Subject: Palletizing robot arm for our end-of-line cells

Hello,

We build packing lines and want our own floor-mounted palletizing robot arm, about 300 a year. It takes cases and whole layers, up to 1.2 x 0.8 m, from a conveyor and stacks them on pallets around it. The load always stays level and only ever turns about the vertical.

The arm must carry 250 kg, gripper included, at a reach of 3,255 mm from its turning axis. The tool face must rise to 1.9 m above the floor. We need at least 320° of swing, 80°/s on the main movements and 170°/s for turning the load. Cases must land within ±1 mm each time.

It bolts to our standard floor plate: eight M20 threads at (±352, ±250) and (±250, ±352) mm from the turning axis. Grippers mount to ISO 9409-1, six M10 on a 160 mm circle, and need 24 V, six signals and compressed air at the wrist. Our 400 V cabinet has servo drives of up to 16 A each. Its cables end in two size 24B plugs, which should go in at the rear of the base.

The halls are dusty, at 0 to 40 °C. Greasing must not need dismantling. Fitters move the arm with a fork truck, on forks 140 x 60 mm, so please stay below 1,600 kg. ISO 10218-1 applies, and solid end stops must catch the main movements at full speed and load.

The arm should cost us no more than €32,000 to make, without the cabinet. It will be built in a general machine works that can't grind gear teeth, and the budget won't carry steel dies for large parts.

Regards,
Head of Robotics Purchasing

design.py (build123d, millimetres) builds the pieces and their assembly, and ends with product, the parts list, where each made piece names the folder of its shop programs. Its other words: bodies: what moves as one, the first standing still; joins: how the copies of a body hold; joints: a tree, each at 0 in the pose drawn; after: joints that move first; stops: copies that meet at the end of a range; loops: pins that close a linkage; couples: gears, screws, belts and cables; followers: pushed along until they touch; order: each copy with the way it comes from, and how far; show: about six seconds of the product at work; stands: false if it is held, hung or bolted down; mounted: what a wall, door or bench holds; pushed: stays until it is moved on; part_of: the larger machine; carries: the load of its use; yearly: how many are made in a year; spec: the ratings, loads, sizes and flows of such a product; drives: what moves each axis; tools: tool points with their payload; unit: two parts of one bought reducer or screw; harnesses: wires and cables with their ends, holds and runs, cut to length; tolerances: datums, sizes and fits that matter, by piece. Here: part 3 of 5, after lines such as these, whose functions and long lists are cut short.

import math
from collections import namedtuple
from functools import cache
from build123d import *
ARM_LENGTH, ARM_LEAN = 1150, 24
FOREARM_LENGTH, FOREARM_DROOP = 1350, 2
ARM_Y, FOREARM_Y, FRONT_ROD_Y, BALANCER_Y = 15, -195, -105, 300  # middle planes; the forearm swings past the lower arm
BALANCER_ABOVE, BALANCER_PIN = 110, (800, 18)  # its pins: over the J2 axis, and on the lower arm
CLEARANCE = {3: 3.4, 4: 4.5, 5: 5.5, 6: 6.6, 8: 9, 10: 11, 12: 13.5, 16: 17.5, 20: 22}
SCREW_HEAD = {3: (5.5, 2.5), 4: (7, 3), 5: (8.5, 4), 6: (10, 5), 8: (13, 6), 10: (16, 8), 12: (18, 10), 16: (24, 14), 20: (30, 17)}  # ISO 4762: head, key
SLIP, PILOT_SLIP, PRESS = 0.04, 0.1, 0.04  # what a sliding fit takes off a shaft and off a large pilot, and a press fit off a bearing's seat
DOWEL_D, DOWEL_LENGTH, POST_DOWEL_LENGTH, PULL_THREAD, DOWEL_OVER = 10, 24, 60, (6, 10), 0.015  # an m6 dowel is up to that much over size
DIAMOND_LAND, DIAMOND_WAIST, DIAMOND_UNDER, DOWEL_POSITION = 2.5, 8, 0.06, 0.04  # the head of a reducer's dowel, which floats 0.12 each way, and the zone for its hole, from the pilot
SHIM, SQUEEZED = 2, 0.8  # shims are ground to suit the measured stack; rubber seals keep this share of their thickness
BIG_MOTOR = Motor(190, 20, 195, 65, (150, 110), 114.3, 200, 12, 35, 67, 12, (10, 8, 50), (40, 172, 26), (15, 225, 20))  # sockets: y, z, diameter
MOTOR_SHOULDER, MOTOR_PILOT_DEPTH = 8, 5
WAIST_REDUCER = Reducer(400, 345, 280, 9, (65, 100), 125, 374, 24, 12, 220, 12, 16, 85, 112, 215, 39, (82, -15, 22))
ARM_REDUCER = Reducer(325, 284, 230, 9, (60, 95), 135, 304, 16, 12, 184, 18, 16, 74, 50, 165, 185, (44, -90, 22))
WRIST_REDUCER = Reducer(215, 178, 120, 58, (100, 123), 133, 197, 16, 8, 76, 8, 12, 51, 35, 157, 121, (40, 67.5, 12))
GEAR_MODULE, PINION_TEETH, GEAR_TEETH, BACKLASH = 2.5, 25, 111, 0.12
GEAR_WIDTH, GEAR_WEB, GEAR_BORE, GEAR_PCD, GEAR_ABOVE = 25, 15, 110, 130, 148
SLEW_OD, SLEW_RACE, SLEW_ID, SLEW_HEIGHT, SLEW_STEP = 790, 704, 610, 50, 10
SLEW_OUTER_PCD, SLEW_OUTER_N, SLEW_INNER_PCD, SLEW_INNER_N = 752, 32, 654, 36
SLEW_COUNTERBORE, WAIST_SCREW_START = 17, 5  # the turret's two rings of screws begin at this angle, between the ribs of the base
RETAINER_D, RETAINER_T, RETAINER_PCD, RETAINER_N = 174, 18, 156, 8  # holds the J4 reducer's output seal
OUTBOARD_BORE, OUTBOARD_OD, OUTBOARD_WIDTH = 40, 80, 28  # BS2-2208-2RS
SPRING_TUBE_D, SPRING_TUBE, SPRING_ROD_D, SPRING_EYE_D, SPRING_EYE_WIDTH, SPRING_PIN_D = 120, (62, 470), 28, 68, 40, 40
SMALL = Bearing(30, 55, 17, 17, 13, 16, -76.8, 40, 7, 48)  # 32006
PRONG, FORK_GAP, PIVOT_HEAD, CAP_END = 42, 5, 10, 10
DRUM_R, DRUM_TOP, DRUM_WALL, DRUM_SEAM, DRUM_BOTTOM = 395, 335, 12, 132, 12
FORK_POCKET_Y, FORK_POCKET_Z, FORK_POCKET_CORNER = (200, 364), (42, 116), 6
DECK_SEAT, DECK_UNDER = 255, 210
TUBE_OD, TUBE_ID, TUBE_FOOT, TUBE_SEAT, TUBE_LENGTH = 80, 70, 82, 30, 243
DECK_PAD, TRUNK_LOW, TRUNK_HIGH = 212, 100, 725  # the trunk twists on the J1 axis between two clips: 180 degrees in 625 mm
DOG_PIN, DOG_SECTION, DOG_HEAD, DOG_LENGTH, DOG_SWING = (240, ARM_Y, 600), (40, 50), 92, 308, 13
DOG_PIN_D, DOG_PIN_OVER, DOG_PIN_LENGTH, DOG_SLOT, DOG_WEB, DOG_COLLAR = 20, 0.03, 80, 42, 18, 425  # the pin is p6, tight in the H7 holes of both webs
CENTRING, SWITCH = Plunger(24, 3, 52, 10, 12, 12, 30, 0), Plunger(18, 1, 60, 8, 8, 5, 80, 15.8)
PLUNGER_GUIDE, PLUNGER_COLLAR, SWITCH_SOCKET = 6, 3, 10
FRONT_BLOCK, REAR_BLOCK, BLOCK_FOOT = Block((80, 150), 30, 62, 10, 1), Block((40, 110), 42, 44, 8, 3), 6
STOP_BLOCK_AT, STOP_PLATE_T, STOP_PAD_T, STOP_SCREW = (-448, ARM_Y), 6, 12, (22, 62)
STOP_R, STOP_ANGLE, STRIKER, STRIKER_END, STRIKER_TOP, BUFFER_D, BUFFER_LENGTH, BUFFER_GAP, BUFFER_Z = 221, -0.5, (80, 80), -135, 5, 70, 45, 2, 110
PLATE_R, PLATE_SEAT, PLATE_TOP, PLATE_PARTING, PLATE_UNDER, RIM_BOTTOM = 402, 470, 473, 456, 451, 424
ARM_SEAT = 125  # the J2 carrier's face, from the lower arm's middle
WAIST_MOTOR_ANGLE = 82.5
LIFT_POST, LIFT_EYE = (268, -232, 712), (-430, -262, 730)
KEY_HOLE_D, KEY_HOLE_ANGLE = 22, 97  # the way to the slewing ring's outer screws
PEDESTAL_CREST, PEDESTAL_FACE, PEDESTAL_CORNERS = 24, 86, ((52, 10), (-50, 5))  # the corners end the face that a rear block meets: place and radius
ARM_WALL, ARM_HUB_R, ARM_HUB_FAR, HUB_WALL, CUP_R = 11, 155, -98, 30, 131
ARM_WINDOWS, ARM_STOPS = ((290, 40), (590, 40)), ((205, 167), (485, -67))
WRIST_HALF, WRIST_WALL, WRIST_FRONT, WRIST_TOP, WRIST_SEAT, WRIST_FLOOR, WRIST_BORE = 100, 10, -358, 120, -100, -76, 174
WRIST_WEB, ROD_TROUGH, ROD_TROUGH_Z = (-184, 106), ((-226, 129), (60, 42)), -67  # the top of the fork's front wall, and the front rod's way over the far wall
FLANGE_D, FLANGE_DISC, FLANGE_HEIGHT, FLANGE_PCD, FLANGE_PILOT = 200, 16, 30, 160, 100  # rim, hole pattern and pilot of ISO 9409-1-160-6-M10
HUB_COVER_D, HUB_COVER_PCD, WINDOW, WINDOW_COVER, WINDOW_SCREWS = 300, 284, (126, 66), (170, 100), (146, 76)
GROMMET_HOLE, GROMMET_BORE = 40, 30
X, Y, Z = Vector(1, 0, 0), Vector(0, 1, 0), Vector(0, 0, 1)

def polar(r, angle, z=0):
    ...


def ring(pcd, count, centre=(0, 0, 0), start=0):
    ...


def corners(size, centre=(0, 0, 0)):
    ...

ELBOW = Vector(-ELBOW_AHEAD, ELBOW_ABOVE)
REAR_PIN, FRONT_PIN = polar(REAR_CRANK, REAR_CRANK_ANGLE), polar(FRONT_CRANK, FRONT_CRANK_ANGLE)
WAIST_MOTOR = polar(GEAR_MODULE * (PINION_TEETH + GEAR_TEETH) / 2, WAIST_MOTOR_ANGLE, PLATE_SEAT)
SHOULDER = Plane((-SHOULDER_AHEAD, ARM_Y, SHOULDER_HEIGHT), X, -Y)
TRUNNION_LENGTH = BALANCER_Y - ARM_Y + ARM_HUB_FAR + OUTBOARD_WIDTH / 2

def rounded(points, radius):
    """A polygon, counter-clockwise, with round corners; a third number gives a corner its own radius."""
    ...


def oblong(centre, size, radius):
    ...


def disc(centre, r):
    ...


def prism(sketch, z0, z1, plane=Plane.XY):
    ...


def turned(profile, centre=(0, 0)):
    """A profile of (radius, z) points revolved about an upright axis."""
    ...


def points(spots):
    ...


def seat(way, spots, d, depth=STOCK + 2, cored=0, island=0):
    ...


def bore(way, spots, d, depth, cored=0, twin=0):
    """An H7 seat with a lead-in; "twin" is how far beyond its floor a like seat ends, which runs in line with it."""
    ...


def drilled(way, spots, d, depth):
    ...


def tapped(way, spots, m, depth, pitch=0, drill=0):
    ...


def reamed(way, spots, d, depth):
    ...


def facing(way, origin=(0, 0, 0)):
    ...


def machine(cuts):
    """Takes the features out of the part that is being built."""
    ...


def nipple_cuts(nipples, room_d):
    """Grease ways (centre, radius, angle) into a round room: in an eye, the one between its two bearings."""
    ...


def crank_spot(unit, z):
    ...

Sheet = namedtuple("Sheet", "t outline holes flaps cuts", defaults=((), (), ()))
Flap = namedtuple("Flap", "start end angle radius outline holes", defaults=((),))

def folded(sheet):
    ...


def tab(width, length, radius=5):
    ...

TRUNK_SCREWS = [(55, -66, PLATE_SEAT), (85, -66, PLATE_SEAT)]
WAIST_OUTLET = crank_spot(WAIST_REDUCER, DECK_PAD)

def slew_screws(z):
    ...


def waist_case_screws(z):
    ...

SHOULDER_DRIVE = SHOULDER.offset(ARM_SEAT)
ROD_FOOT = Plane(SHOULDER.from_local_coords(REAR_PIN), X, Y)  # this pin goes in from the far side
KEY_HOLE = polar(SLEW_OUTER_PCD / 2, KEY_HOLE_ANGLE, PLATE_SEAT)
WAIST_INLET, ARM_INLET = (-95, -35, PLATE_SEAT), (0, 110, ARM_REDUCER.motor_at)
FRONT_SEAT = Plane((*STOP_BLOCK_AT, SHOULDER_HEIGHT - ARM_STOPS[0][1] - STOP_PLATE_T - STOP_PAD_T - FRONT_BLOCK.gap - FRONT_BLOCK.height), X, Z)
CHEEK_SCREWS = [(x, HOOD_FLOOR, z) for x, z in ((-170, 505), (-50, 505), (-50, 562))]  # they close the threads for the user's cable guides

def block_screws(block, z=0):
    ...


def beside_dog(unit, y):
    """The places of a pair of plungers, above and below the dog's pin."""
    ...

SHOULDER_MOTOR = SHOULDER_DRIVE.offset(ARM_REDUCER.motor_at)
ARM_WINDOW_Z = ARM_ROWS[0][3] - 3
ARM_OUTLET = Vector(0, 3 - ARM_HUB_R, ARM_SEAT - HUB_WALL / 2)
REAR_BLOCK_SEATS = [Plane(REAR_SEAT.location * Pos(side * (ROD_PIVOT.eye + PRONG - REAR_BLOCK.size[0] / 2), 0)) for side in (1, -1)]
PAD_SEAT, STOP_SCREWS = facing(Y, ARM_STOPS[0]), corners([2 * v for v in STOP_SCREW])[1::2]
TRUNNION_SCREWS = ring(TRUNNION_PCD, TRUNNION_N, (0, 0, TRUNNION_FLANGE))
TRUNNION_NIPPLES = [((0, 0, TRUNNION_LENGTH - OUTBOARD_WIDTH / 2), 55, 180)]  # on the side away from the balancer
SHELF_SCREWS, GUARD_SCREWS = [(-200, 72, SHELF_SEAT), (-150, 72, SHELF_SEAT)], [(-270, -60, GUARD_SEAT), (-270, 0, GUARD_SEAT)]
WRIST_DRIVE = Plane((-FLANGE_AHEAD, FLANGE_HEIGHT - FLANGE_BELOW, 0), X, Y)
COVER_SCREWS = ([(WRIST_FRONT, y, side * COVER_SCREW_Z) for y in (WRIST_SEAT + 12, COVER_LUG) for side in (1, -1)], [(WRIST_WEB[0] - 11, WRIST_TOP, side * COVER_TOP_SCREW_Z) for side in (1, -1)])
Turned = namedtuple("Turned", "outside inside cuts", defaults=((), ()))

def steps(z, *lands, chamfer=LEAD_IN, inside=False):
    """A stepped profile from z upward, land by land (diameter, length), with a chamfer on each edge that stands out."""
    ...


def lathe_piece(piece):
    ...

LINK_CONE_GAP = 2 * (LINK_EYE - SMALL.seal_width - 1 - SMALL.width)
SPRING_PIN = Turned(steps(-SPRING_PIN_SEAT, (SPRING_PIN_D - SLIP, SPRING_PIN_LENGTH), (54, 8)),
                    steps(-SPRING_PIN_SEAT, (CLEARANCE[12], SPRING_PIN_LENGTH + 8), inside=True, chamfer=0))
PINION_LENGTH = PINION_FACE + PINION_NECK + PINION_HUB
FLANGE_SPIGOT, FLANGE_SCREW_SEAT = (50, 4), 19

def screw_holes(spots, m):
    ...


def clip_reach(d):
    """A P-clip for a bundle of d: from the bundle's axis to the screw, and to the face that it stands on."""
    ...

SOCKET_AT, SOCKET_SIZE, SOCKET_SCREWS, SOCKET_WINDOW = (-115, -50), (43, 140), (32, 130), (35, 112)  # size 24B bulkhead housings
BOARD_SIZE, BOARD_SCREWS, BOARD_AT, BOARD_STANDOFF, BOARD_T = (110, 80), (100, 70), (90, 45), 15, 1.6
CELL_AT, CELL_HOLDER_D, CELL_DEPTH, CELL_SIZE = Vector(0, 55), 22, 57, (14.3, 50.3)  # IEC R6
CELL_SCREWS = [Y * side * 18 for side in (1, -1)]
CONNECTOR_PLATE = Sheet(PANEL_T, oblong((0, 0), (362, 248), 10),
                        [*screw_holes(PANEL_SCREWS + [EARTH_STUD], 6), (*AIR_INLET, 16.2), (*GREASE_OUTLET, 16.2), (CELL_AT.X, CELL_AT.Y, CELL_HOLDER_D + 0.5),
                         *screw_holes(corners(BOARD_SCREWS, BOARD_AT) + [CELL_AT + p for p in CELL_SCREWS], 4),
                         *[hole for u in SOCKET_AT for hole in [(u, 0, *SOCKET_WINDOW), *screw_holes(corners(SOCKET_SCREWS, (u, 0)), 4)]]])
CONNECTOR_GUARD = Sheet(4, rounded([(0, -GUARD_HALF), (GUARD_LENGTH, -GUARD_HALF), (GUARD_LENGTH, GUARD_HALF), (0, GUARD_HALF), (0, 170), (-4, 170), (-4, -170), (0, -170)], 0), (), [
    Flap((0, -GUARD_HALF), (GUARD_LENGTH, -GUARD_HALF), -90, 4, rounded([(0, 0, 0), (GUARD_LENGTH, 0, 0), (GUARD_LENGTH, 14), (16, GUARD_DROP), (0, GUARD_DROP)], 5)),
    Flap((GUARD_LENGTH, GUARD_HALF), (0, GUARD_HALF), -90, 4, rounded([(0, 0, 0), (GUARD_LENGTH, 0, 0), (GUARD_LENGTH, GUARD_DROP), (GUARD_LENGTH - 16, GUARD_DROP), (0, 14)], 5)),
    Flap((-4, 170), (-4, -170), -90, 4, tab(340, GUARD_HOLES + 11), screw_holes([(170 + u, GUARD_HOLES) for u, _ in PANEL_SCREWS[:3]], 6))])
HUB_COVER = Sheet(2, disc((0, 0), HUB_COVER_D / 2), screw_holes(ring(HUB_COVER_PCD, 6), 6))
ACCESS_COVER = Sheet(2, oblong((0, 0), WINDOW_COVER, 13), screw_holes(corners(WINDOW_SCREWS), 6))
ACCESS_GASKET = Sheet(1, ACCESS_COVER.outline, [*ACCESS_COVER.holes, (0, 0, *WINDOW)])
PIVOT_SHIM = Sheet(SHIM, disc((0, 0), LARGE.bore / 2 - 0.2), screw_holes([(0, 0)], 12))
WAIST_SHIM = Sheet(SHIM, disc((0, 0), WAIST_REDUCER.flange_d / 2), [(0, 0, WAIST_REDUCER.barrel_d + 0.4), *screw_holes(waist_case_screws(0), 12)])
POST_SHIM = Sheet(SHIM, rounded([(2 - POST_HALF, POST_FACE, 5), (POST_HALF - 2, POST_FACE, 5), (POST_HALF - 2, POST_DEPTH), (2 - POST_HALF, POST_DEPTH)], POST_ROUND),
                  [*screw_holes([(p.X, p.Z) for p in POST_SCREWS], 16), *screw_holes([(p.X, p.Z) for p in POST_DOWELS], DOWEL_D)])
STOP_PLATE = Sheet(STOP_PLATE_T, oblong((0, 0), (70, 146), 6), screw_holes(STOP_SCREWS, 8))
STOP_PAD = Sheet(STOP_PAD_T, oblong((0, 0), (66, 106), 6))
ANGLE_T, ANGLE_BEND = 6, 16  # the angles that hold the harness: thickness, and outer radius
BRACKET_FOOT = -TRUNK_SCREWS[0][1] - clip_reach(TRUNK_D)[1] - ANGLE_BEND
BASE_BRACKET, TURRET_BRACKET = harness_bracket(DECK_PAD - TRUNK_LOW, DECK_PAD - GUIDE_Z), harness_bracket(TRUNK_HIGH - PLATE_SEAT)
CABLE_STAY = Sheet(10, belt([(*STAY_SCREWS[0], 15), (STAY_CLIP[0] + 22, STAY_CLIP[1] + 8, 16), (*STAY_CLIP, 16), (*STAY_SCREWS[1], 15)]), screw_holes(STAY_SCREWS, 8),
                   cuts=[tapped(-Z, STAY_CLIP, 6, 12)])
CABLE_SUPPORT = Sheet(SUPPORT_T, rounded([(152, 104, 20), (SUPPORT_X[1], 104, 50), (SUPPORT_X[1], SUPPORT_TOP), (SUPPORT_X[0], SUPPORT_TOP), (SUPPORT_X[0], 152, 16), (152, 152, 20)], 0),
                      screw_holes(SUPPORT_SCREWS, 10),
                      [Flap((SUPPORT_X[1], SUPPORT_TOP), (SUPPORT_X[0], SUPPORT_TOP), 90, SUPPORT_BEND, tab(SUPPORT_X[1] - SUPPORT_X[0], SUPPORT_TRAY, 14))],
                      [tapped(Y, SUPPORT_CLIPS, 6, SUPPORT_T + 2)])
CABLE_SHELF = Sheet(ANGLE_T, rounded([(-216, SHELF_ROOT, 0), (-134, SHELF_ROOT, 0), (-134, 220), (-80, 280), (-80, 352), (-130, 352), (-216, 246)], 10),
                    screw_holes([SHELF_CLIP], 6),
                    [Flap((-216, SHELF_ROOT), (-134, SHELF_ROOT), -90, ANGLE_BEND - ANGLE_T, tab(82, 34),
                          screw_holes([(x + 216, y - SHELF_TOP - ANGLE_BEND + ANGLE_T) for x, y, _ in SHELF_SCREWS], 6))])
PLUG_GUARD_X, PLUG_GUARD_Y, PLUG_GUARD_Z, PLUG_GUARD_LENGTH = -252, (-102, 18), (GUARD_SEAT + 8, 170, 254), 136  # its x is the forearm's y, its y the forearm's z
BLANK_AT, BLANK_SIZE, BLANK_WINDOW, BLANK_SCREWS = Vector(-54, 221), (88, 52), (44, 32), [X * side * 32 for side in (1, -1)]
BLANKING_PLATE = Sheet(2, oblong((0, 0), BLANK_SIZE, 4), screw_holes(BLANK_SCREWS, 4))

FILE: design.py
def plug_guard():
    (y0, y1), (root, low, top) = PLUG_GUARD_Y, PLUG_GUARD_Z
    return Sheet(4, rounded([(-76, root), (y1, root), (y1, top), (y0 + 4, top), (y0 + 4, top - 4), (y0, top - 4), (y0, low), (-76, low)], 0), [(BLANK_AT.X, BLANK_AT.Y, *BLANK_WINDOW)], [
        Flap((-76, root), (y1, root), -90, 4, tab(y1 + 76, 28), screw_holes([(y + 76, PLUG_GUARD_X - 4 - x) for x, y, _ in GUARD_SCREWS], 6)),
        Flap((y1, top), (y0 + 4, top), 90, 4, tab(y1 - y0 - 4, PLUG_GUARD_LENGTH)),
        Flap((y0, top - 4), (y0, low), 90, 4, tab(top - 4 - low, PLUG_GUARD_LENGTH))],
        [tapped(-Z, [BLANK_AT + p for p in BLANK_SCREWS], 4, 6)])


PLUG_GUARD = plug_guard()
COVER_HALF, COVER_LOW, COVER_HIGH, COVER_CHEEK, CHEEK_LENGTH = 94, WRIST_SEAT + 1, WRIST_TOP - 3, 36, 68  # its x is the wrist's z, its y the wrist's y
TOOL_SOCKET, AIR_OUTLET = (66, 72), (-126, -78)
ROOF_WIDTH, ROOF_LENGTH, ROOF_NOTCH = COVER_HALF + 85, WRIST_WEB[0] - WRIST_FRONT - 4, (COVER_HALF - 3 - ROD_TROUGH_Z, 21)  # notched for the front rod
COVER_ROOF = rounded([(0, 0, 0), (ROOF_WIDTH, 0, 0), (ROOF_WIDTH, ROOF_LENGTH - ROOF_NOTCH[1]), (ROOF_NOTCH[0], ROOF_LENGTH - ROOF_NOTCH[1]), (ROOF_NOTCH[0], ROOF_LENGTH), (0, ROOF_LENGTH)], 5)
WRIST_COVER = Sheet(3, rounded([(-146, COVER_LOW, 8), (COVER_HALF - 3, COVER_LOW, 8), (COVER_HALF - 3, COVER_CHEEK), (COVER_HALF, COVER_CHEEK), (COVER_HALF, COVER_HIGH - 3),
                                (COVER_HALF - 3, COVER_HIGH - 3), (COVER_HALF - 3, COVER_HIGH), (-88, COVER_HIGH), (-88, COVER_HIGH - 3), (-COVER_HALF, COVER_HIGH - 3),
                                (-COVER_HALF, COVER_CHEEK), (-COVER_HALF + 3, COVER_CHEEK), (-COVER_HALF + 3, -46, 4), (-146, -62, 8)], 0),
                    [*screw_holes([(z, y) for _, y, z in COVER_SCREWS[0]], 6), (*AIR_OUTLET, 16.2)], [
    Flap((COVER_HALF, COVER_CHEEK), (COVER_HALF, COVER_HIGH - 3), -90, 3, rounded([(0, 0), (COVER_HIGH - 3 - COVER_CHEEK, 0), (COVER_HIGH - 3 - COVER_CHEEK, CHEEK_LENGTH, 2), (0, 4)], 0)),
    Flap((-COVER_HALF, COVER_HIGH - 3), (-COVER_HALF, COVER_CHEEK), -90, 3, rounded([(0, 0), (COVER_HIGH - 3 - COVER_CHEEK, 0), (COVER_HIGH - 3 - COVER_CHEEK, 4), (0, CHEEK_LENGTH, 2)], 0)),
    Flap((COVER_HALF - 3, COVER_HIGH), (-88, COVER_HIGH), -90, 3, COVER_ROOF, screw_holes([(COVER_HALF - 3 - z, x - WRIST_FRONT - 3) for x, _, z in COVER_SCREWS[1]], 6))],
    [tapped(Z, (*TOOL_SOCKET, 3), 16, 6, pitch=1.5)])


def make_connector_plate():
    return folded(CONNECTOR_PLATE)


def make_connector_guard():
    return folded(CONNECTOR_GUARD)


def make_hub_cover():
    return folded(HUB_COVER)


def make_access_cover():
    return folded(ACCESS_COVER)


def make_access_gasket():
    return folded(ACCESS_GASKET)


def make_pivot_shim():  # sets the taper rollers' preload
    return folded(PIVOT_SHIM)


def make_waist_shim():  # levels the J1 reducer's flange with the slewing ring
    return folded(WAIST_SHIM)


def make_post_shim():  # brings the outboard bearing's pin to the measured height of the J2 axis
    return folded(POST_SHIM)


def make_stop_plate():
    return folded(STOP_PLATE)


def make_stop_pad():
    return folded(STOP_PAD)


def make_base_harness_bracket():
    return folded(BASE_BRACKET)


def make_turret_harness_bracket():
    return folded(TURRET_BRACKET)


def make_cable_stay():
    return folded(CABLE_STAY)


def make_cable_support():
    return folded(CABLE_SUPPORT)


def make_cable_shelf():
    return folded(CABLE_SHELF)


def make_plug_guard():
    return folded(PLUG_GUARD)


def make_blanking_plate():  # closes the guard's window for a user's socket
    return folded(BLANKING_PLATE)


def make_wrist_cover():
    return folded(WRIST_COVER)


def make_encoder_board():  # gathers the encoder cables and their screens, and feeds them from the backup cell
    return folded(Sheet(BOARD_T, oblong((0, 0), BOARD_SIZE, 0), screw_holes(corners(BOARD_SCREWS), 4)))


# ================================================================ bought parts
def tube(outside, inside, z0, z1):
    return turned([(inside / 2, z0), (outside / 2, z0), (outside / 2, z1), (inside / 2, z1)])


def hexagon(across, z0, z1):
    with BuildSketch() as sketch:
        RegularPolygon(across / 2, 6, major_radius=False)
    return prism(sketch.sketch, z0, z1)


def threads_of(cuts):
    return [{"male": False, "d": cut.d, "pitch": cut.pitch, "from": tuple(spot), "to": tuple(spot - cut.way * cut.depth)} for cut in cuts if cut.kind == "tapped" for spot in cut.spots]


def male_thread(d, pitch, z0, z1):
    return [{"male": True, "d": d, "pitch": pitch, "from": (0, 0, z0), "to": (0, 0, z1)}]


FACE_RING, DECK_RING = (120, 3), (250, 3)  # O-rings on flat faces (bore, cord); the deck's lies outside the J1 carrier's through bolts
CASE_CORD, CASE_GROOVE = 3.5, 2.8  # O-rings round the reducers' pilots


def face_groove(bore_d, cord):
    return tube(bore_d + 2 * cord, bore_d - 2, 0, SQUEEZED * cord)


# ---------------------------------------------------------------- servo motors: the flange face is z = 0, the shaft points to -z, the sockets to +x
def socket_mouth(motor, socket):
    return Vector(motor.side / 2 + 12, socket[0], socket[1])


def motor_socket(motor, socket, root):
    return prism(disc(socket[:2], socket[2] / 2), root, socket_mouth(motor, socket).X, Plane.YZ)


def make_motor_stator(motor):
    notch = motor.pcd / 2 * math.sqrt(0.5) - motor.m - 1
    with BuildPart() as stator:
        with BuildSketch() as square:
            Rectangle(motor.side, motor.side)
            chamfer(square.vertices(), motor.m)
        extrude(amount=motor.body)
        chamfer(stator.faces().sort_by(Axis.Z)[-1].edges(), 4)
        with PolarLocations(0, 4):
            add(prism(oblong((notch + 40, notch + 40), (80, 80), motor.m), motor.flange, motor.body), mode=Mode.SUBTRACT)
            for z in (motor.flange, 0.72 * motor.body):  # seams between flange, stator and brake housing
                add(prism(oblong((motor.side / 2, 0), (3, motor.side), 0), z, z + 2), mode=Mode.SUBTRACT)
        add(tube(motor.pilot - PILOT_SLIP, 0, 1 - MOTOR_PILOT_DEPTH, 0))
        add(motor_socket(motor, motor.power, motor.side / 2 - 2))
        add(turned([(0, -MOTOR_PILOT_DEPTH), *steps(-MOTOR_PILOT_DEPTH, (motor.shaft + 5.1, motor.flange + MOTOR_PILOT_DEPTH), (motor.side / 2 + 1, 0.7 * motor.body - motor.flange),
                                                    (motor.shaft + 5.1, 0.05 * motor.body), (0.6 * motor.side, 0.25 * motor.body), chamfer=0), (0, motor.body)]), mode=Mode.SUBTRACT)
        add(face_groove(*FACE_RING), mode=Mode.SUBTRACT)
        machine([drilled(-Z, ring(motor.pcd, 4, start=45), CLEARANCE[motor.m], motor.flange)])
    return stator.part

def rotor_cuts(motor):
    return [tapped(-Z, (0, 0, -motor.shaft_length), motor.end_m, 2 * motor.end_m + 6)]


def key_place(motor):
    width, height, length = motor.key
    return Plane((motor.shaft / 2 - 0.6 * height, 0, 4 + length / 2 - motor.shaft_length), Z, X).location


def make_key(motor):
    width, height, length = motor.key
    with BuildPart() as key:
        with BuildSketch():
            SlotOverall(length, width)
        extrude(amount=height)
    return key.part


def make_motor_rotor(motor):
    with BuildPart() as rotor:
        add(lathe_piece(Turned(steps(-motor.shaft_length, (motor.shaft - 0.02, motor.shaft_length - MOTOR_SHOULDER), (motor.shaft + 5, MOTOR_SHOULDER + motor.flange + 0.1),
                                     (motor.side / 2, 0.7 * motor.body - motor.flange - 0.2), (motor.shaft + 5, 0.3 * motor.body - 1), (12, motor.cap / 2)), (), rotor_cuts(motor))))
        add(key_place(motor) * make_key(motor), mode=Mode.SUBTRACT)
    return rotor.part


def make_motor_brake(motor):
    return tube(0.6 * motor.side, motor.shaft + 5.2, 0.75 * motor.body, motor.body)


def make_motor_encoder(motor):
    top = motor.body + motor.cap
    with BuildPart() as encoder:
        add(turned([(6.1, motor.body), (motor.cap_d[0] / 2, motor.body), (motor.cap_d[1] / 2, top), (0, top), (0, top - motor.cap / 2), (6.1, top - motor.cap / 2)]))
        fillet(encoder.faces().sort_by(Axis.Z)[-1].edges(), 10)
        add(motor_socket(motor, motor.encoder, 20))
        with PolarLocations(0.3 * motor.cap_d[1], 4, 45):  # the heads of the cap's screws
            add(tube(SCREW_HEAD[5][0], 0, top, top + 3))
            add(hexagon(SCREW_HEAD[5][1], top + 1, top + 3), mode=Mode.SUBTRACT)
    return encoder.part


# ---------------------------------------------------------------- cycloidal reducers: the carrier's face is z = 0; discs, cranks and pins are not drawn
def main_bearings(unit, play):
    """The joint between carrier and case, with the ribs of the two angular-contact main bearings."""
    r, low, high = unit.barrel_d / 2 - 26 + play, unit.nose + 8, unit.length - 8
    return [(r, low - play), (r + 10, low - play), (r + 10, low + 14 + play), (r, low + 14 + play), (r, high - 14 - play), (r + 10, high - 14 - play), (r + 10, high + play), (r, high + play)]


def case_holes(unit, threaded):
    spots, thickness = ring(unit.case_pcd, unit.case_n, (0, 0, unit.flange[1])), unit.flange[1] - unit.flange[0]
    holes = tapped(Z, spots, unit.case_m, thickness, drill=thickness + 0.1) if threaded else drilled(Z, spots, CLEARANCE[unit.case_m], thickness)
    return [holes] + ([tapped(-Z, ring(RETAINER_PCD, RETAINER_N, (0, 0, unit.nose)), 8, 16)] if unit is WRIST_REDUCER else [])


def case_ring_height(unit):
    return (unit.flange[1] + unit.length) / 2


def make_reducer_case(unit, threaded):
    (z0, z1), joint, groove = unit.flange, main_bearings(unit, 0.05), case_ring_height(unit)
    with BuildPart() as case:
        add(turned([*steps(unit.nose, (unit.barrel_d, z0 - unit.nose), (unit.flange_d, z1 - z0), (unit.barrel_d - PILOT_SLIP, unit.length - z1)),
                    (joint[0][0], unit.length), *reversed(joint), (joint[0][0], unit.nose)]))
        add(tube(unit.barrel_d, unit.barrel_d - 2 * CASE_GROOVE, groove - 2.4, groove + 2.4), mode=Mode.SUBTRACT)
        machine(case_holes(unit, threaded))
    return case.part


def make_seal_retainer():
    return lathe_piece(Turned(steps(0, (RETAINER_D, RETAINER_T)), steps(0, (WRIST_REDUCER.hub_d + 1, RETAINER_T), inside=True),
                              [drilled(-Z, ring(RETAINER_PCD, RETAINER_N), CLEARANCE[8], RETAINER_T)]))


WAIST_BOLT_SEAT = 104
FLANGE_OUTLET_WAY = polar(1, WRIST_REDUCER.crank[1])
FLANGE_OUTLET = FLANGE_OUTLET_WAY * (WRIST_REDUCER.hub_d / 2 - 3) + Z * 12


def hub_holes(unit):
    spots, dowel = ring(unit.hub_pcd, unit.hub_n), reamed(-Z, polar(unit.dowel_r, 180 / unit.hub_n), DOWEL_D, DOWEL_LENGTH / 2 + 0.5)
    if unit is WAIST_REDUCER:  # through-bolt type
        return [dowel, drilled(-Z, spots, CLEARANCE[unit.hub_m], unit.length), seat(Z, [p + Z * WAIST_BOLT_SEAT for p in spots], 26, unit.length)]
    outlet = [seat(FLANGE_OUTLET_WAY, FLANGE_OUTLET, 16), tapped(FLANGE_OUTLET_WAY, FLANGE_OUTLET, 10, 10, pitch=1, drill=18)]
    return [dowel, tapped(-Z, spots, unit.hub_m, 2 * unit.hub_m)] + ([bore(-Z, (0, 0, 5), FLANGE_SPIGOT[0], 5), *outlet] if unit is WRIST_REDUCER else [])


def make_reducer_carrier(unit):
    joint, r = main_bearings(unit, 0), unit.sleeve / 2
    if unit is WAIST_REDUCER:
        middle = [(r + 0.05, unit.length), (r + 0.05, 100.05), (r + 8.05, 100.05), (r + 8.05, 79.95), (r + 0.05, 79.95), (r + 0.05, 69), (45, 69), (45, 0)]
    else:
        middle = [(joint[0][0] - 3, unit.length), (joint[0][0] - 3, unit.length - 6), (r + 0.5, unit.length - 6), (r + 0.5, 16), (0, 16), (0, 0)]
    with BuildPart() as carrier:
        add(turned([((unit.hub_d - PILOT_SLIP) / 2, 0), ((unit.hub_d - PILOT_SLIP) / 2, unit.nose + 1), (joint[0][0], unit.nose + 1), *joint, (joint[0][0], unit.length), *middle]))
        if unit is not WRIST_REDUCER:
            add(face_groove(*(DECK_RING if unit is WAIST_REDUCER else FACE_RING)), mode=Mode.SUBTRACT)
        machine([*hub_holes(unit), drilled(Z, crank_spot(unit, unit.length), unit.crank[2], unit.length - (6 if unit is WRIST_REDUCER else 0))])
    return carrier.part


INPUT_HUB_THREADS = [tapped(Z, ring(GEAR_PCD, 6, (0, 0, GEAR_ABOVE)), 8, 18, drill=20)]


def make_waist_reducer_input():
    unit = WAIST_REDUCER
    lands = [(unit.sleeve, 10), (unit.sleeve + 16, 20), (unit.sleeve, 28), (150, GEAR_ABOVE - 128), (GEAR_BORE - SLIP, 12)]
    return lathe_piece(Turned(steps(70, *lands, chamfer=0), steps(70, (90, GEAR_ABOVE - 58), inside=True), INPUT_HUB_THREADS))


INPUT_STEM = 56


def make_input_gear(unit, motor):
    """It comes with the reducer, and sits on the motor's shaft."""
    sleeve, (width, height, _) = motor.shaft_length - MOTOR_SHOULDER, motor.key
    tip = -motor.shaft_length - INPUT_STEM
    with BuildPart() as gear:
        add(lathe_piece(Turned(steps(tip, (unit.sleeve - 8, 26), (unit.sleeve - 16, INPUT_STEM - 34), (unit.sleeve, sleeve + 8)),
                               steps(tip, (CLEARANCE[motor.end_m], INPUT_STEM - 1), (motor.shaft, sleeve + 1), inside=True, chamfer=0))))
        with Locations((0, 0, -motor.shaft_length)):
            Box(motor.shaft / 2 + 0.4 * height + 0.2, width, sleeve, align=(Align.MIN, Align.CENTER, Align.MIN), mode=Mode.SUBTRACT)
    return gear.part


# ---------------------------------------------------------------- bearings and seals
SLEW_NIPPLES = [((0, 0, (SLEW_HEIGHT + SLEW_STEP) / 2), SLEW_OD / 2, (k + 3.5) * 360 / SLEW_OUTER_N) for k in range(0, SLEW_OUTER_N, 8)]  # between screws
SLEW_OUTER_CUTS = [drilled(-Z, ring(SLEW_OUTER_PCD, SLEW_OUTER_N), CLEARANCE[20], SLEW_HEIGHT), *nipple_cuts(SLEW_NIPPLES, SLEW_RACE + 22)]


def make_slewing_outer_ring():
    r, z = SLEW_RACE / 2 + 1, (SLEW_HEIGHT + SLEW_STEP) / 2
    return lathe_piece(Turned(steps(0, (SLEW_OD, SLEW_HEIGHT), chamfer=1), [(r, SLEW_HEIGHT), (r, z + 10.05), (r + 10.05, z), (r, z - 10.05), (r, 0)],
                              SLEW_OUTER_CUTS))


def make_slewing_inner_ring():  # the row of crossed rollers is drawn as a rib
    r, z, top = SLEW_RACE / 2 - 1, (SLEW_HEIGHT + SLEW_STEP) / 2, SLEW_HEIGHT + SLEW_STEP
    return lathe_piece(Turned([(r, SLEW_STEP), (r, z - 12), (r + 12, z), (r, z + 12), (r, top)], steps(SLEW_STEP, (SLEW_ID, SLEW_HEIGHT), inside=True),
                              [drilled(Z, slew_screws(top), CLEARANCE[16], SLEW_HEIGHT), seat(-Z, slew_screws(SLEW_STEP + SLEW_COUNTERBORE), 26, SLEW_COUNTERBORE)]))


def make_bearing_cup(bearing):
    slope = math.tan(math.radians(bearing.angle))
    return lathe_piece(Turned(steps(0, (bearing.od, bearing.outer)), [(0.04 + (z - bearing.apex) * slope, z) for z in (bearing.outer, 0)]))


def make_bearing_cone(bearing):  # the inner ring, with its rollers drawn as their envelope
    slope, top = math.tan(math.radians(bearing.angle)), bearing.width
    low, high, back = top - 0.87 * bearing.inner, top - 0.19 * bearing.inner, bearing.seal_d / 2
    nose = max(back - 3, bearing.bore / 2 + 4)
    return lathe_piece(Turned([(nose, top - bearing.inner), (nose, low), *[((z - bearing.apex) * slope, z) for z in (low, high)], (back, high), (back, top)],
                              steps(top - bearing.inner, (bearing.bore, bearing.inner), inside=True)))


OUTBOARD_RACE_R = 35


def make_outboard_outer_ring():
    with BuildPart() as outer:
        add(turned([(0, -OUTBOARD_WIDTH / 2), *steps(-OUTBOARD_WIDTH / 2, (OUTBOARD_OD, OUTBOARD_WIDTH)), (0, OUTBOARD_WIDTH / 2)]))
        Sphere(OUTBOARD_RACE_R + 0.04, mode=Mode.SUBTRACT)
        add(tube(OUTBOARD_OD + 2, OUTBOARD_OD - 2, -2, 2), mode=Mode.SUBTRACT)  # grease groove, with three holes
        machine([drilled(polar(1, angle), polar(OUTBOARD_OD / 2, angle), 3, 6) for angle in (60, 180, 300)])
    return outer.part


def make_outboard_inner_ring():  # with its rollers drawn as their envelope
    with BuildPart() as inner:
        add(tube(OUTBOARD_OD, OUTBOARD_BORE, -OUTBOARD_WIDTH / 2, OUTBOARD_WIDTH / 2))
        Sphere(OUTBOARD_RACE_R, mode=Mode.INTERSECT)
    return inner.part


def make_lip_seal(d, outside, width):
    """DIN 3760 A; the air side lies on z = 0."""
    r, h = d / 2, (outside - d) / 2
    shell = [(0.93, 0), (1, 0.1), (1, 0.9), (0.93, 1), (0.72, 1), (0.72, 0.28)]
    lip = [(0.3, 0.28), (0.36, 0.88), (0.23, 0.95), (0, 0.72), (0.22, 0)]
    return turned([(r + a * h, b * width) for a, b in shell] + [(r + a * width, b * width) for a, b in lip])


def make_o_ring(bore_d, cord):
    with BuildPart() as o_ring:
        Torus((bore_d + cord) / 2, cord / 2)
    return o_ring.part


# ---------------------------------------------------------------- pulling gas spring: each eye lies at its piece's origin, with its pin along z
def spring_eye(shank, reach):
    with BuildPart() as eye:
        add(tube(SPRING_EYE_D, 0, -SPRING_EYE_WIDTH / 2, SPRING_EYE_WIDTH / 2))
        add(prism(disc((0, 0), shank / 2), min(reach, 0), max(reach, 0), Plane.YZ))
        add(facing(Y, (0, SPRING_EYE_D / 2, 0)).location * make_grease_nipple(6))
        Hole(SPRING_PIN_D / 2)
    return eye.part


SPRING_BORE, SPRING_PISTON = 100, (520, 550)


def make_balancer_tube():
    (x0, x1), r = SPRING_TUBE, SPRING_TUBE_D / 2
    with BuildPart() as cylinder:
        add(spring_eye(36, x0 + 1))
        add(Plane.YZ * turned([(0, x0), (r - 8, x0), (r + 3, x0 + 8), (r + 3, x0 + 50), (r, x0 + 52), (r, x1 - 3), (r - 3, x1), (SPRING_ROD_D / 2 + 0.05, x1),
                               (SPRING_ROD_D / 2 + 0.05, x1 - 40), (SPRING_BORE / 2, x1 - 40), (SPRING_BORE / 2, x0 + 30), (0, x0 + 30)]))
        add(prism(disc((x0 + 30, 0), 11), r, r + 20, Plane.XZ))  # filling valve
    return cylinder.part


def make_balancer_rod():
    with BuildPart() as rod:
        add(spring_eye(SPRING_ROD_D, -SPRING_PISTON[0]))
        add(Plane.YZ * hexagon(34, -75, -SPRING_EYE_D / 2 + 6))
        add(Plane.YZ * tube(SPRING_BORE - 0.1, 0, -SPRING_PISTON[1], -SPRING_PISTON[0]))
    return rod.part


# ---------------------------------------------------------------- screws and small parts
def make_screw(m, length):
    """ISO 4762."""
    head, key = SCREW_HEAD[m]
    with BuildPart() as screw:
        add(turned([(0, -length), (m / 2, -length), (m / 2, 0), (head / 2, 0), (head / 2, 0.9 * m), (head / 2 - 0.1 * m, m), (0, m)]))
        add(hexagon(key, 0.45 * m, m), mode=Mode.SUBTRACT)
    return screw.part


def make_button_screw(m, length):
    """ISO 7380."""
    with BuildPart() as screw:
        add(turned([(0, -length), (m / 2, -length), *[(m * r, m * z) for r, z in ((0.5, 0), (0.875, 0), (0.875, 0.08), (0.72, 0.33), (0.4, 0.55), (0, 0.55))]]))
        add(hexagon(m / 2 + 1, 0.22 * m, m), mode=Mode.SUBTRACT)
    return screw.part


def make_cap_screw():
    """ISO 10642 M12 x 35."""
    with BuildPart() as screw:
        add(turned([(0, -35), (6, -35), (6, -7.44), (13.44, 0), (0, 0)]))
        add(hexagon(8, -5, 0), mode=Mode.SUBTRACT)
    return screw.part


def make_nut(m, across, height, collar=0):
    with BuildPart() as nut:
        add(hexagon(across, 0, height))
        if collar:
            add(tube(across - 2, 0, height, height + collar))
        Hole(m / 2)
    return nut.part


def make_dowel(d, length):
    return lathe_piece(Turned(steps(0, (d, length), chamfer=d / 10)))


def make_diamond_dowel():
    """The round shank lies below z = 0. The head bears only on two lands at +y and -y, so it clocks a carrier and leaves the centring to the pilot."""
    r = DOWEL_D / 2
    with BuildPart() as dowel:
        add(make_dowel(DOWEL_D + DOWEL_OVER, DOWEL_LENGTH).translate(-Z * DOWEL_LENGTH / 2))
        with BuildSketch(mode=Mode.PRIVATE) as head:
            Polygon(*[(side * x, side * y) for side in (1, -1) for x, y in ((DIAMOND_LAND / 2, -r), (DIAMOND_WAIST / 2, 0), (DIAMOND_LAND / 2, r))], align=None)
            Circle(r - DIAMOND_UNDER / 2, mode=Mode.INTERSECT)
        with BuildSketch():
            Circle(DOWEL_D)
            add(head.sketch, mode=Mode.SUBTRACT)
        extrude(amount=DOWEL_LENGTH, dir=Z, mode=Mode.SUBTRACT)
    return dowel.part


PULL_DOWEL_CUTS = [tapped(Z, (0, 0, POST_DOWEL_LENGTH), *PULL_THREAD)]


def make_post_dowel():
    """ISO 8735 A: the thread takes a puller, and the flat lets the air out of the blind hole."""
    with BuildPart() as dowel:
        add(make_dowel(DOWEL_D + DOWEL_OVER, POST_DOWEL_LENGTH))
        split(bisect_by=Plane.YZ.offset(DOWEL_D / 2 - 0.2), keep=Keep.BOTTOM)
        machine(PULL_DOWEL_CUTS)
    return dowel.part


BUFFER_STUD = 17


def make_stop_buffer():
    with BuildPart() as buffer:
        add(tube(BUFFER_D, 0, 0, BUFFER_LENGTH))
        fillet(buffer.edges().sort_by(Axis.Z)[-1], 5)
        add(tube(12, 0, -BUFFER_STUD, 0))
    return buffer.part


def make_stop_block(block):
    with BuildPart() as buffer:
        add(prism(oblong((0, 0), block.size, 5), 0, block.height))
        with Locations(*block_screws(block, block.height)):
            CounterBoreHole(CLEARANCE[block.m] / 2, SCREW_HEAD[block.m][0] / 2 + 1, block.height - BLOCK_FOOT)
    return buffer.part


def make_eye_bolt():
    """DIN 580 M16."""
    with BuildPart() as bolt:
        add(turned([(0, -27), (8, -27), (8, 0), (17.5, 0), (17.5, 5), (12, 13), (0, 13)]))
        with Locations((0, 0, 31.5)):
            Torus(24.5, 7, rotation=(90, 0, 0))
    return bolt.part


def make_grease_nipple(m):
    """DIN 71412 A."""
    with BuildPart() as nipple:
        add(turned([(0, -5.5), (m / 2, -5.5), (m / 2, 1), (3.2, 3), (2.4, 6), (3.25, 8), (2, 10.5), (0, 10.5)]))
        add(hexagon(m + 1, 0, 3))
    return nipple.part


def make_drain_plug():
    with BuildPart() as plug:
        add(turned([(0, -8), (5, -8), (5, 0), (7, 0), (7, 3), (0, 3)]))
        add(hexagon(5, -2, 3), mode=Mode.SUBTRACT)
    return plug.part


def make_plunger_pin(unit):
    """Its round tip lies on z = 0 when it is right out."""
    r, collar = unit.pin_d / 2, unit.proud + PLUNGER_GUIDE
    with BuildPart() as pin:
        with BuildSketch(Plane.XZ):
            with BuildLine():
                Polyline((r, r), (r, collar), (r + 2, collar), (r + 2, collar + PLUNGER_COLLAR), (0, collar + PLUNGER_COLLAR), (0, 0))
                TangentArc((0, 0), (r, r), tangent=(1, 0))
            make_face()
        revolve(axis=Axis.Z)
    return pin.part


def plunger_body(unit):
    room = PLUNGER_COLLAR + unit.stroke
    return lathe_piece(Turned(steps(unit.proud, (unit.m, unit.length), chamfer=unit.pitch),
                              steps(unit.proud, (unit.pin_d + 0.1, PLUNGER_GUIDE), (unit.pin_d + 4.1, room), (0, unit.length - PLUNGER_GUIDE - room), inside=True, chamfer=0)))


def make_centring_plunger():
    with BuildPart() as body:
        add(plunger_body(CENTRING))
        add(hexagon(12, CENTRING.proud + CENTRING.length - 10, CENTRING.proud + CENTRING.length), mode=Mode.SUBTRACT)
    return body.part


SWITCH_NUT, SWITCH_MOUTH = PEDESTAL_FACE - DOG_SECTION[1] / 2 - SWITCH.gap, SWITCH.proud + SWITCH.length + SWITCH_SOCKET


def make_limit_switch():
    """It is set by its thread and held by its lock nut; its M12 socket is at the top."""
    with BuildPart() as switch:
        add([plunger_body(SWITCH), hexagon(24, SWITCH_NUT, SWITCH_NUT + 4), tube(12, 0, SWITCH_MOUTH - SWITCH_SOCKET, SWITCH_MOUTH)])
    return switch.part


def make_clip(d):
    """A rubber-lined P-clip: its screw stands at the origin, the bundle runs along y at -x."""
    reach, height = clip_reach(d)
    with BuildPart() as clip:
        with BuildSketch(Plane.XZ):
            with Locations((-reach, 0)):
                Rectangle(reach + 7.5, 2, align=(Align.MIN, Align.MIN))
            with Locations((-reach, height)):
                Circle(height - 0.1)
                Circle(d / 2, mode=Mode.SUBTRACT)
        extrude(amount=7.5, both=True)
        Hole(3.2)
    return clip.part


def make_grommet():
    return turned([(GROMMET_BORE / 2, -12), (GROMMET_HOLE / 2 - 0.5, -12), (GROMMET_HOLE / 2 + 0.5, -10), (GROMMET_HOLE / 2 + 0.5, 0),
                   (25, 0), (25, 6), (21, 10), (GROMMET_BORE / 2 + 3, 10), (GROMMET_BORE / 2, 5)])


def make_hole_plug():
    r = KEY_HOLE_D / 2
    return turned([(0, -10), (r - 0.5, -10), (r + 0.4, -8), (r + 0.4, 0), (r + 3, 0), (r + 2, 3), (0, 3)])


def make_base_socket():
    """A size 24B bulkhead housing with its insert."""
    with BuildPart() as socket:
        add(prism(oblong((0, 0), SOCKET_SIZE, 4), 0, 5))
        add(prism(oblong((0, 0), (SOCKET_SIZE[0], 118), 5), 5, 29))
        add(prism(oblong((0, 0), SOCKET_WINDOW, 2), 14, 29), mode=Mode.SUBTRACT)
        add(prism(oblong((0, 0), (SOCKET_WINDOW[0] - 1, SOCKET_WINDOW[1] - 8), 2), -16, 0))
        machine([drilled(Z, corners(SOCKET_SCREWS, (0, 0, 5)), CLEARANCE[4], 5)])
    return socket.part


def make_tool_socket():
    return turned([(0, -6), (8, -6), (8, 0), (10, 0), (10, 4), (9, 4), (9, 16), (0, 16)])  # with its dust cap


def make_air_union():  # the two inner ports are drawn as one
    with BuildPart() as union:
        add(turned([(4, -22), (8, -22), (8, 0), (8.5, 0), (8.5, 18), (4, 18)]))
        add(hexagon(19, 0, 6))
        Hole(4)
    return union.part


def make_grease_union():
    with BuildPart() as union:
        add(make_air_union())
        add(hexagon(19, 10, 22))  # blanking cap
    return union.part


def make_grease_coupling():
    with BuildPart() as coupling:
        add([tube(14, 0, -11, 0), hexagon(19, 0, 7), tube(16, 0, 7, 12), hexagon(19, 12, 26)])
        Hole(4)
    return coupling.part


def make_cell_holder():
    with BuildPart() as holder:
        add([tube(CELL_HOLDER_D, 0, -CELL_DEPTH - 4, 0), prism(oblong((0, 0), (26, 46), 8), 0, 3)])
        machine([seat(Z, (0, 0, -CELL_DEPTH), CELL_SIZE[0] + 0.6, CELL_DEPTH), seat(Z, (0, 0, -7), 17, 10), drilled(-Z, CELL_SCREWS, CLEARANCE[4], 3)])
    return holder.part


def make_cell_cap():
    return lathe_piece(Turned(steps(CELL_SIZE[1] - CELL_DEPTH, (8, CELL_DEPTH - CELL_SIZE[1] - 5), (17, 8), (CELL_HOLDER_D, 10), chamfer=0.5)))


def make_backup_cell():
    return lathe_piece(Turned(steps(0, (CELL_SIZE[0], CELL_SIZE[1] - 1.2), (5.1, 1.2), chamfer=0.4)))


# ================================================================ the copies, in the order in which they are fitted
def side_plane(origin, y, angle=0):
    return Plane((origin.X, y, origin.Z), X, -Y).location * Rot(0, 0, angle)


def at(frame, point=(0, 0, 0)):
    return (frame * Pos(Vector(point))).position


def way_of(frame, way=Z):
    return at(frame, way) - at(frame)


def lifted(frame, z):
    return frame * Pos(0, 0, z)


def standing(frame, way, spots):
    return [frame * facing(way, spot).location for spot in points(spots)]


WORLD, FLIP = Location(), Rot(180, 0, 0)
ARM_AT = side_plane(SHOULDER.origin, ARM_Y, 90 - ARM_LEAN)
BRACKET_AT = side_plane(at(ARM_AT, (ARM_LENGTH, 0)), ARM_Y)
REAR_ROD_AT = side_plane(ROD_FOOT.origin, ARM_Y, 90 - ARM_LEAN)
FOREARM_AT = side_plane(at(BRACKET_AT, ELBOW), FOREARM_Y, FOREARM_DROOP)
FRONT_ROD_AT = side_plane(at(BRACKET_AT, ELBOW + FRONT_PIN), FRONT_ROD_Y, FOREARM_DROOP)
WRIST_AT = side_plane(at(FOREARM_AT, (-FOREARM_LENGTH, 0)), FOREARM_Y)
SPRING_TOP, SPRING_FOOT = at(ARM_AT, BALANCER_PIN), SHOULDER.origin + Z * BALANCER_ABOVE
SPRING_ANGLE = math.degrees(math.atan2(SPRING_FOOT.Z - SPRING_TOP.Z, SPRING_FOOT.X - SPRING_TOP.X))
WAIST_AT, FLANGE_AT = Pos(0, 0, DECK_SEAT), lifted(WRIST_AT * WRIST_DRIVE.location, -FLANGE_HEIGHT)
PLUNGERS = {f"{level} {piece.lower()}": (piece, unit, place) for piece, unit in (("Centring plunger", CENTRING), ("Limit switch", SWITCH))
            for level, place in zip(("upper", "lower"), standing(WORLD, Y, beside_dog(unit, DOG_SECTION[1] / 2 + unit.gap)))}

PLACES, BODIES, JOINS, ORDER, HOLDS, MOTORS, SCREW_SIZES = {}, {"base": []}, [], [], {}, {}, {}


def copy(piece, body, place):
    PLACES.setdefault(piece, []).append(place)
    name = f"{piece}-{len(PLACES[piece])}"
    BODIES.setdefault(body, []).append(name)
    return name


def put(order, names, way, travel):
    order.append({"put": names, "from": tuple(way), "travel": travel} if order else {"put": names})


def fit(order, piece, body, places, travel=60, way=Z, join=None):
    """Copies of one piece, put in one step along their own z (or way)."""
    places = places if isinstance(places, list) else [places]
    names = [copy(piece, body, place) for place in places]
    put(order, names, way_of(places[0], way), travel)
    JOINS.extend([name, *join] for name in names if join)
    return names[0]


def fit_unit(order, parts, place, travel, way=Z):
    names = [copy(piece, body, place) for piece, body in parts]
    put(order, names, way_of(place, way), travel)
    return names


def fit_group(order, name, bench, way, travel):
    order.append({"group": name, "steps": bench})
    put(order, ["@" + name], way, travel)


def screw(order, m, length, body, frame, spots=(0, 0, 0), way=Z, clear=2):
    SCREW_SIZES[f"Screw M{m}x{length}"] = f"ISO4762 M{m}x{length}"
    return fit(order, f"Screw M{m}x{length}", body, standing(frame, way, spots), length + clear)


def fit_clip(hold, d, body, frame, spot, up, side, sheet=0, from_behind=False, clear=2):
    """A P-clip whose screw stands at spot and whose bundle lies toward side; on sheet it takes a nut."""
    place, (reach, height) = frame * Plane(spot, -side, up).location, clip_reach(d)
    name = fit(ORDER, f"Clip {d}", body, place, 15)
    head, nut = (lifted(place, 2), lifted(place, -sheet) * FLIP)[::-1 if from_behind else 1]
    screw(ORDER, 6, 16 if sheet else 10, body, head, clear=clear)
    if sheet:
        fit(ORDER, "Nut M6", body, nut, 12)
    HOLDS[hold] = {"by": name, "at": tuple(at(place, (-reach, 0, height))), "along": tuple(way_of(place, Y)), "after": name}


def fit_port(order, piece, body, frame, spot, way=Z):
    fit(order, piece, body, standing(frame, way, spot), 20)


def fit_nipples(order, body, frame, nipples):
    for centre, r, angle in nipples:
        fit_port(order, "Pivot nipple", body, frame, Vector(centre) + polar(r, angle), polar(1, angle))


def fit_dowel(order, unit, body, place, host):
    """Its lands stand square to the line from the pilot."""
    fit(order, "Dowel", body, place * Rot(0, 0, 180 / unit.hub_n) * Pos(unit.dowel_r, 0), 30, join=(host, "press"))


def reducer_bench(name, unit, kind, case, carrier):
    """A reducer with its O-rings; case and carrier are (body, place)."""
    bench = [{"put": [copy(f"{name} reducer case", *case), copy(f"{name} reducer carrier", *carrier)]}]
    fit(bench, f"{kind} case O-ring", case[0], lifted(case[1], case_ring_height(unit)), 40)
    if unit is WRIST_REDUCER:
        retainer = lifted(case[1], unit.nose - RETAINER_T)
        fit(bench, "Flange reducer seal retainer", case[0], retainer, 50, -Z)
        screw(bench, 8, 30, case[0], retainer, ring(RETAINER_PCD, RETAINER_N), -Z)
        fit_port(bench, "Drain plug", *carrier, FLANGE_OUTLET, FLANGE_OUTLET_WAY)
    else:
        fit(bench, "Deck O-ring" if unit is WAIST_REDUCER else "Face O-ring", carrier[0], lifted(carrier[1], 1.2), 20, -Z)
    return bench


def fit_motor(order, axis, motor, body, place, travel):
    """The motor gets its key, gear and O-ring on the bench, and goes in as one."""
    size, rotor, bench = "Arm" if motor is BIG_MOTOR else "Wrist", f"{axis} rotor", []
    parts = fit_unit(bench, [(f"{size} motor {part}", rotor if part == "rotor" else body) for part in ("stator", "rotor", "brake", "encoder")], place, 0)
    MOTORS[axis] = (motor, place, *parts)
    fit(bench, "Face O-ring", body, lifted(place, 1.2), 80, -Z)
    fit(bench, f"{size} motor key", rotor, place * key_place(motor), 20)
    if axis == "waist":
        end = lifted(place, -MOTOR_SHOULDER - PINION_LENGTH)
        fit(bench, "Waist pinion", rotor, end, 80, -Z)
        fit(bench, "Pinion washer", rotor, end * FLIP, 20)
        screw(bench, 12, 30, rotor, end * FLIP, (0, 0, 5))
    else:
        fit(bench, f"{axis.capitalize()} reducer input gear", rotor, place, 80, -Z)
        screw(bench, motor.end_m, 80 if motor is BIG_MOTOR else 70, rotor, place, (0, 0, -motor.shaft_length - INPUT_STEM), -Z)
    fit_group(order, f"{axis} motor", bench, way_of(place), travel)
    screw(order, motor.m, 35 if motor is BIG_MOTOR else 25, body, place, ring(motor.pcd, 4, (0, 0, motor.flange), 45))


def fit_bearings(order, size, bearing, place, half, eye, eye_body, pin_body):
    for side in (place, place * FLIP):
        back = lifted(side, half - bearing.seal_width - 1 - bearing.width)
        if bearing is SMALL and side is not place:
            fit(order, "Preload ring", pin_body, lifted(side, -LINK_CONE_GAP / 2))
        cup, _ = fit_unit(order, [(f"{size} bearing cup", eye_body), (f"{size} bearing cone", pin_body)], back, 60)
        JOINS.append([cup, eye, "press"])
        fit(order, f"{size} pivot seal", eye_body, lifted(side, half - bearing.seal_width), 30, Z, (eye, "press"))  # lip outward, to let the old grease pass


def fit_pivot(order, piece, pivot, body, place):
    head, tail = lifted(place, pivot.eye + PRONG), lifted(place * FLIP, pivot.eye + PRONG)
    fit(order, piece, body, head, 2 * (pivot.eye + PRONG))
    screw(order, 8, 25, body, head, ring(pivot.pcd, pivot.screws, (0, 0, PIVOT_HEAD), 15))
    fit(order, "Pivot shim", body, lifted(tail, -CAP_END - SHIM), 30)
    fit(order, "Pivot cap", body, tail)
    fit(order, "Cap screw", body, tail, 40)


def fit_window_cover(order, body, frame, centre, z):
    place = frame * Pos(*centre, z) * FLIP
    cover = lifted(place, SQUEEZED * ACCESS_GASKET.t)
    fit(order, "Access gasket", body, place, 30)
    fit(order, "Access cover", body, cover, 30)
    fit(order, "Cover screw", body, standing(cover, Z, corners(WINDOW_SCREWS, (0, 0, ACCESS_COVER.t))), 15)


def screw_carrier(order, body, hub):
    screw(order, 16, 55, body, hub, ring(ARM_REDUCER.hub_pcd, ARM_REDUCER.hub_n, (0, 0, -HUB_WALL)), -Z)


def screw_from_below(m, length, spots):
    """Through the base's deck into the turret, which is turned to bring each screw between the fork pockets for tightening."""
    lane, roof = FORK_POCKET_Y[0] - 30, FORK_POCKET_Z[1] + 12
    screw(ORDER, m, length, "turret", WORLD, [spot for spot in spots if abs(spot.Y) < lane], -Z)
    ORDER[-1]["travel"] = spots[0].Z + length
    for spot in (spot for spot in spots if abs(spot.Y) >= lane):
        out = Vector(spot.X, spot.Y)
        ORDER.append({"put": [copy(f"Screw M{m}x{length}", "turret", Pos(spot) * FLIP)],
                      "path": [(0, 0, roof + m - spot.Z), tuple(out.normalized() * lane - out), (0, 0, -roof - m - length)]})


def fit_spring_pin(order, body, place):
    fit(order, "Balancer pin", body, place, 100)
    screw(order, 12, 120, body, place, (0, 0, SPRING_PIN.outside[-1][1]))


def fit_bulkhead(order, piece, body, place, t):
    name = fit(order, piece, body, lifted(place, t), 30)
    fit(order, "Bulkhead nut", body, place * FLIP, 30)
    return name


def build_waist():
    """The base stands on trestles until the robot is finished."""
    base = fit(ORDER, "Base", "base", WORLD)
    fit(ORDER, "Cable tube", "base", lifted(WAIST_AT, -TUBE_SEAT), 130, join=(base, "press"))  # with sealant, as the grease stands round it
    fit_port(ORDER, "Grease coupling", "base", WORLD, WAIST_OUTLET, -Z)
    fit_dowel(ORDER, WAIST_REDUCER, "base", WAIST_AT, base)
    bench = reducer_bench("Waist", WAIST_REDUCER, "Waist", ("turret", WAIST_AT * Rot(0, 0, WAIST_SCREW_START)), ("base", WAIST_AT))
    gear = WAIST_AT * Rot(0, 0, WAIST_MOTOR_ANGLE + (WAIST_MOTOR_ANGLE + 180) * PINION_TEETH / GEAR_TEETH + 180 / GEAR_TEETH)  # a gap meets the pinion's tooth
    bench[0]["put"].append(copy("Waist reducer input", "centre gear", gear))
    fit_group(ORDER, "waist reducer", bench, Z, 250)
    screw(ORDER, 16, 130, "base", WAIST_AT, ring(WAIST_REDUCER.hub_pcd, WAIST_REDUCER.hub_n, (0, 0, WAIST_BOLT_SEAT)))
    fit(ORDER, "Centre gear", "centre gear", lifted(gear, GEAR_ABOVE), 100)
    screw(ORDER, 8, 30, "centre gear", gear, ring(GEAR_PCD, 6, (0, 0, GEAR_ABOVE + GEAR_WEB)))
    fit_unit(ORDER, [("Slewing outer ring", "base"), ("Slewing inner ring", "turret")], Pos(0, 0, DRUM_TOP), 160)
    fit_nipples(ORDER, "base", Pos(0, 0, DRUM_TOP), SLEW_NIPPLES)
    screw(ORDER, 20, 80, "base", WORLD, ring(SLEW_OUTER_PCD, SLEW_OUTER_N, (0, 0, DRUM_TOP + SLEW_HEIGHT)))
    fit(ORDER, "Waist shim", "turret", lifted(WAIST_AT, WAIST_REDUCER.flange[1]), 130)
    turret = fit(ORDER, "Turret", "turret", WORLD, 150)
    screw_from_below(16, 60, slew_screws(DRUM_TOP + SLEW_STEP + SLEW_COUNTERBORE))
    screw_from_below(12, 55, waist_case_screws(DECK_SEAT + WAIST_REDUCER.flange[0]))
    fit(ORDER, "Hole plug", "turret", Pos(KEY_HOLE), 20, join=(turret, "press"))  # once the reducer has centred the slewing ring, and its outer screws are tight
    fit(ORDER, "Tube seal", "turret", Pos(0, 0, PLATE_SEAT - 4) * FLIP, 30, -Z, (turret, "press"))
    fit(ORDER, "Waist input seal", "turret", lifted(Pos(WAIST_MOTOR), -10) * FLIP, 30, -Z, (turret, "press"))
    fit_motor(ORDER, "waist", BIG_MOTOR, "turret", Pos(WAIST_MOTOR), 120)
    fit_port(ORDER, "Grease nipple", "turret", WORLD, WAIST_INLET)
    fit(ORDER, "Stop dog", "stop dog", Pos(DOG_PIN), 660)
    fit(ORDER, "Stop dog pin", "turret", standing(WORLD, X, Vector(DOG_PIN) - X * DOG_PIN_LENGTH / 2), 90, join=(turret, "press"))
    for body, (piece, _, place) in PLUNGERS.items():
        fit_unit(ORDER, [(piece, "turret"), (f"{piece} pin", body)], place, 70)
    fit(ORDER, "Stop block", "turret", FRONT_SEAT.location, 30)
    screw(ORDER, FRONT_BLOCK.m, 25, "turret", FRONT_SEAT.location, block_screws(FRONT_BLOCK, BLOCK_FOOT))
    screw(ORDER, 10, 16, "turret", WORLD, CHEEK_SCREWS, -Y)
    for body, frame in (("turret", Pos(0, 0, PLATE_SEAT)), ("base", Pos(0, 0, DECK_PAD) * FLIP)):
        fit(ORDER, f"{body.capitalize()} harness bracket", body, frame * Pos(0, TRUNK_SCREWS[0][1] + BRACKET_FOOT), 30)
        screw(ORDER, 6, 16, body, frame, [(x, y, ANGLE_T) for x, y, _ in TRUNK_SCREWS])
    fit(ORDER, "Eye bolt", "turret", Pos(LIFT_POST) * Rot(0, 0, -20), 40)  # the eyes lift the turret; the whole robot goes by its fork pockets
    fit(ORDER, "Eye bolt", "turret", Plane(LIFT_EYE, Z, -X).location, 40)

def build_shoulder():
    drive, hub, bench = SHOULDER_DRIVE.location, lifted(ARM_AT, ARM_SEAT), []
    arm = fit(bench, "Lower arm", "lower arm", ARM_AT)
    fit_port(bench, "Drain plug", "lower arm", ARM_AT, ARM_OUTLET, -Y)
    fit_dowel(bench, ARM_REDUCER, "lower arm", hub, arm)
    fit_group(bench, "shoulder reducer", reducer_bench("Shoulder", ARM_REDUCER, "Arm", ("turret", drive), ("lower arm", hub)), -Y, 60)
    screw_carrier(bench, "lower arm", hub)
    far = lifted(ARM_AT, ARM_HUB_FAR) * FLIP
    trunnion = fit(bench, "Trunnion", "lower arm", far, 30)
    screw(bench, 8, 30, "lower arm", far, TRUNNION_SCREWS)
    fit_nipples(bench, "lower arm", far, TRUNNION_NIPPLES)
    outer, _ = fit_unit(bench, [("Outboard outer ring", "lower arm"), ("Outboard inner ring", "turret")], lifted(far, TRUNNION_LENGTH - OUTBOARD_WIDTH / 2), 40)
    JOINS.append([outer, trunnion, "press"])
    for centre in ARM_WINDOWS:
        fit_window_cover(bench, "lower arm", ARM_AT, centre, ARM_WINDOW_Z)
    pad = ARM_AT * PAD_SEAT.offset(STOP_PLATE_T).location
    plate = fit(bench, "Stop plate", "lower arm", ARM_AT * PAD_SEAT.location, 30)
    fit(bench, "Stop pad", "lower arm", pad, 30, join=(plate, "glue"))
    fit(bench, "Stop screw", "lower arm", standing(pad, Z, STOP_SCREWS), 22)
    for face in REAR_BLOCK_SEATS:
        fit(bench, "Rear stop block", "lower arm", ARM_AT * face.location, 30)
        screw(bench, REAR_BLOCK.m, 20, "lower arm", ARM_AT * face.location, block_screws(REAR_BLOCK, BLOCK_FOOT), clear=REAR_BLOCK.height)
    fit_group(ORDER, "lower arm", bench, Y, 700)
    screw(ORDER, 12, 100, "turret", SHOULDER_MOTOR.location, ring(ARM_REDUCER.case_pcd, ARM_REDUCER.case_n))
    fit(ORDER, "Arm input seal", "turret", lifted(SHOULDER_MOTOR.location, -12) * FLIP, 100, -Z, ("Turret-1", "press"))
    fit_port(ORDER, "Grease nipple", "turret", drive, ARM_INLET)
    fit_motor(ORDER, "shoulder", BIG_MOTOR, "turret", SHOULDER_MOTOR.location, 240)
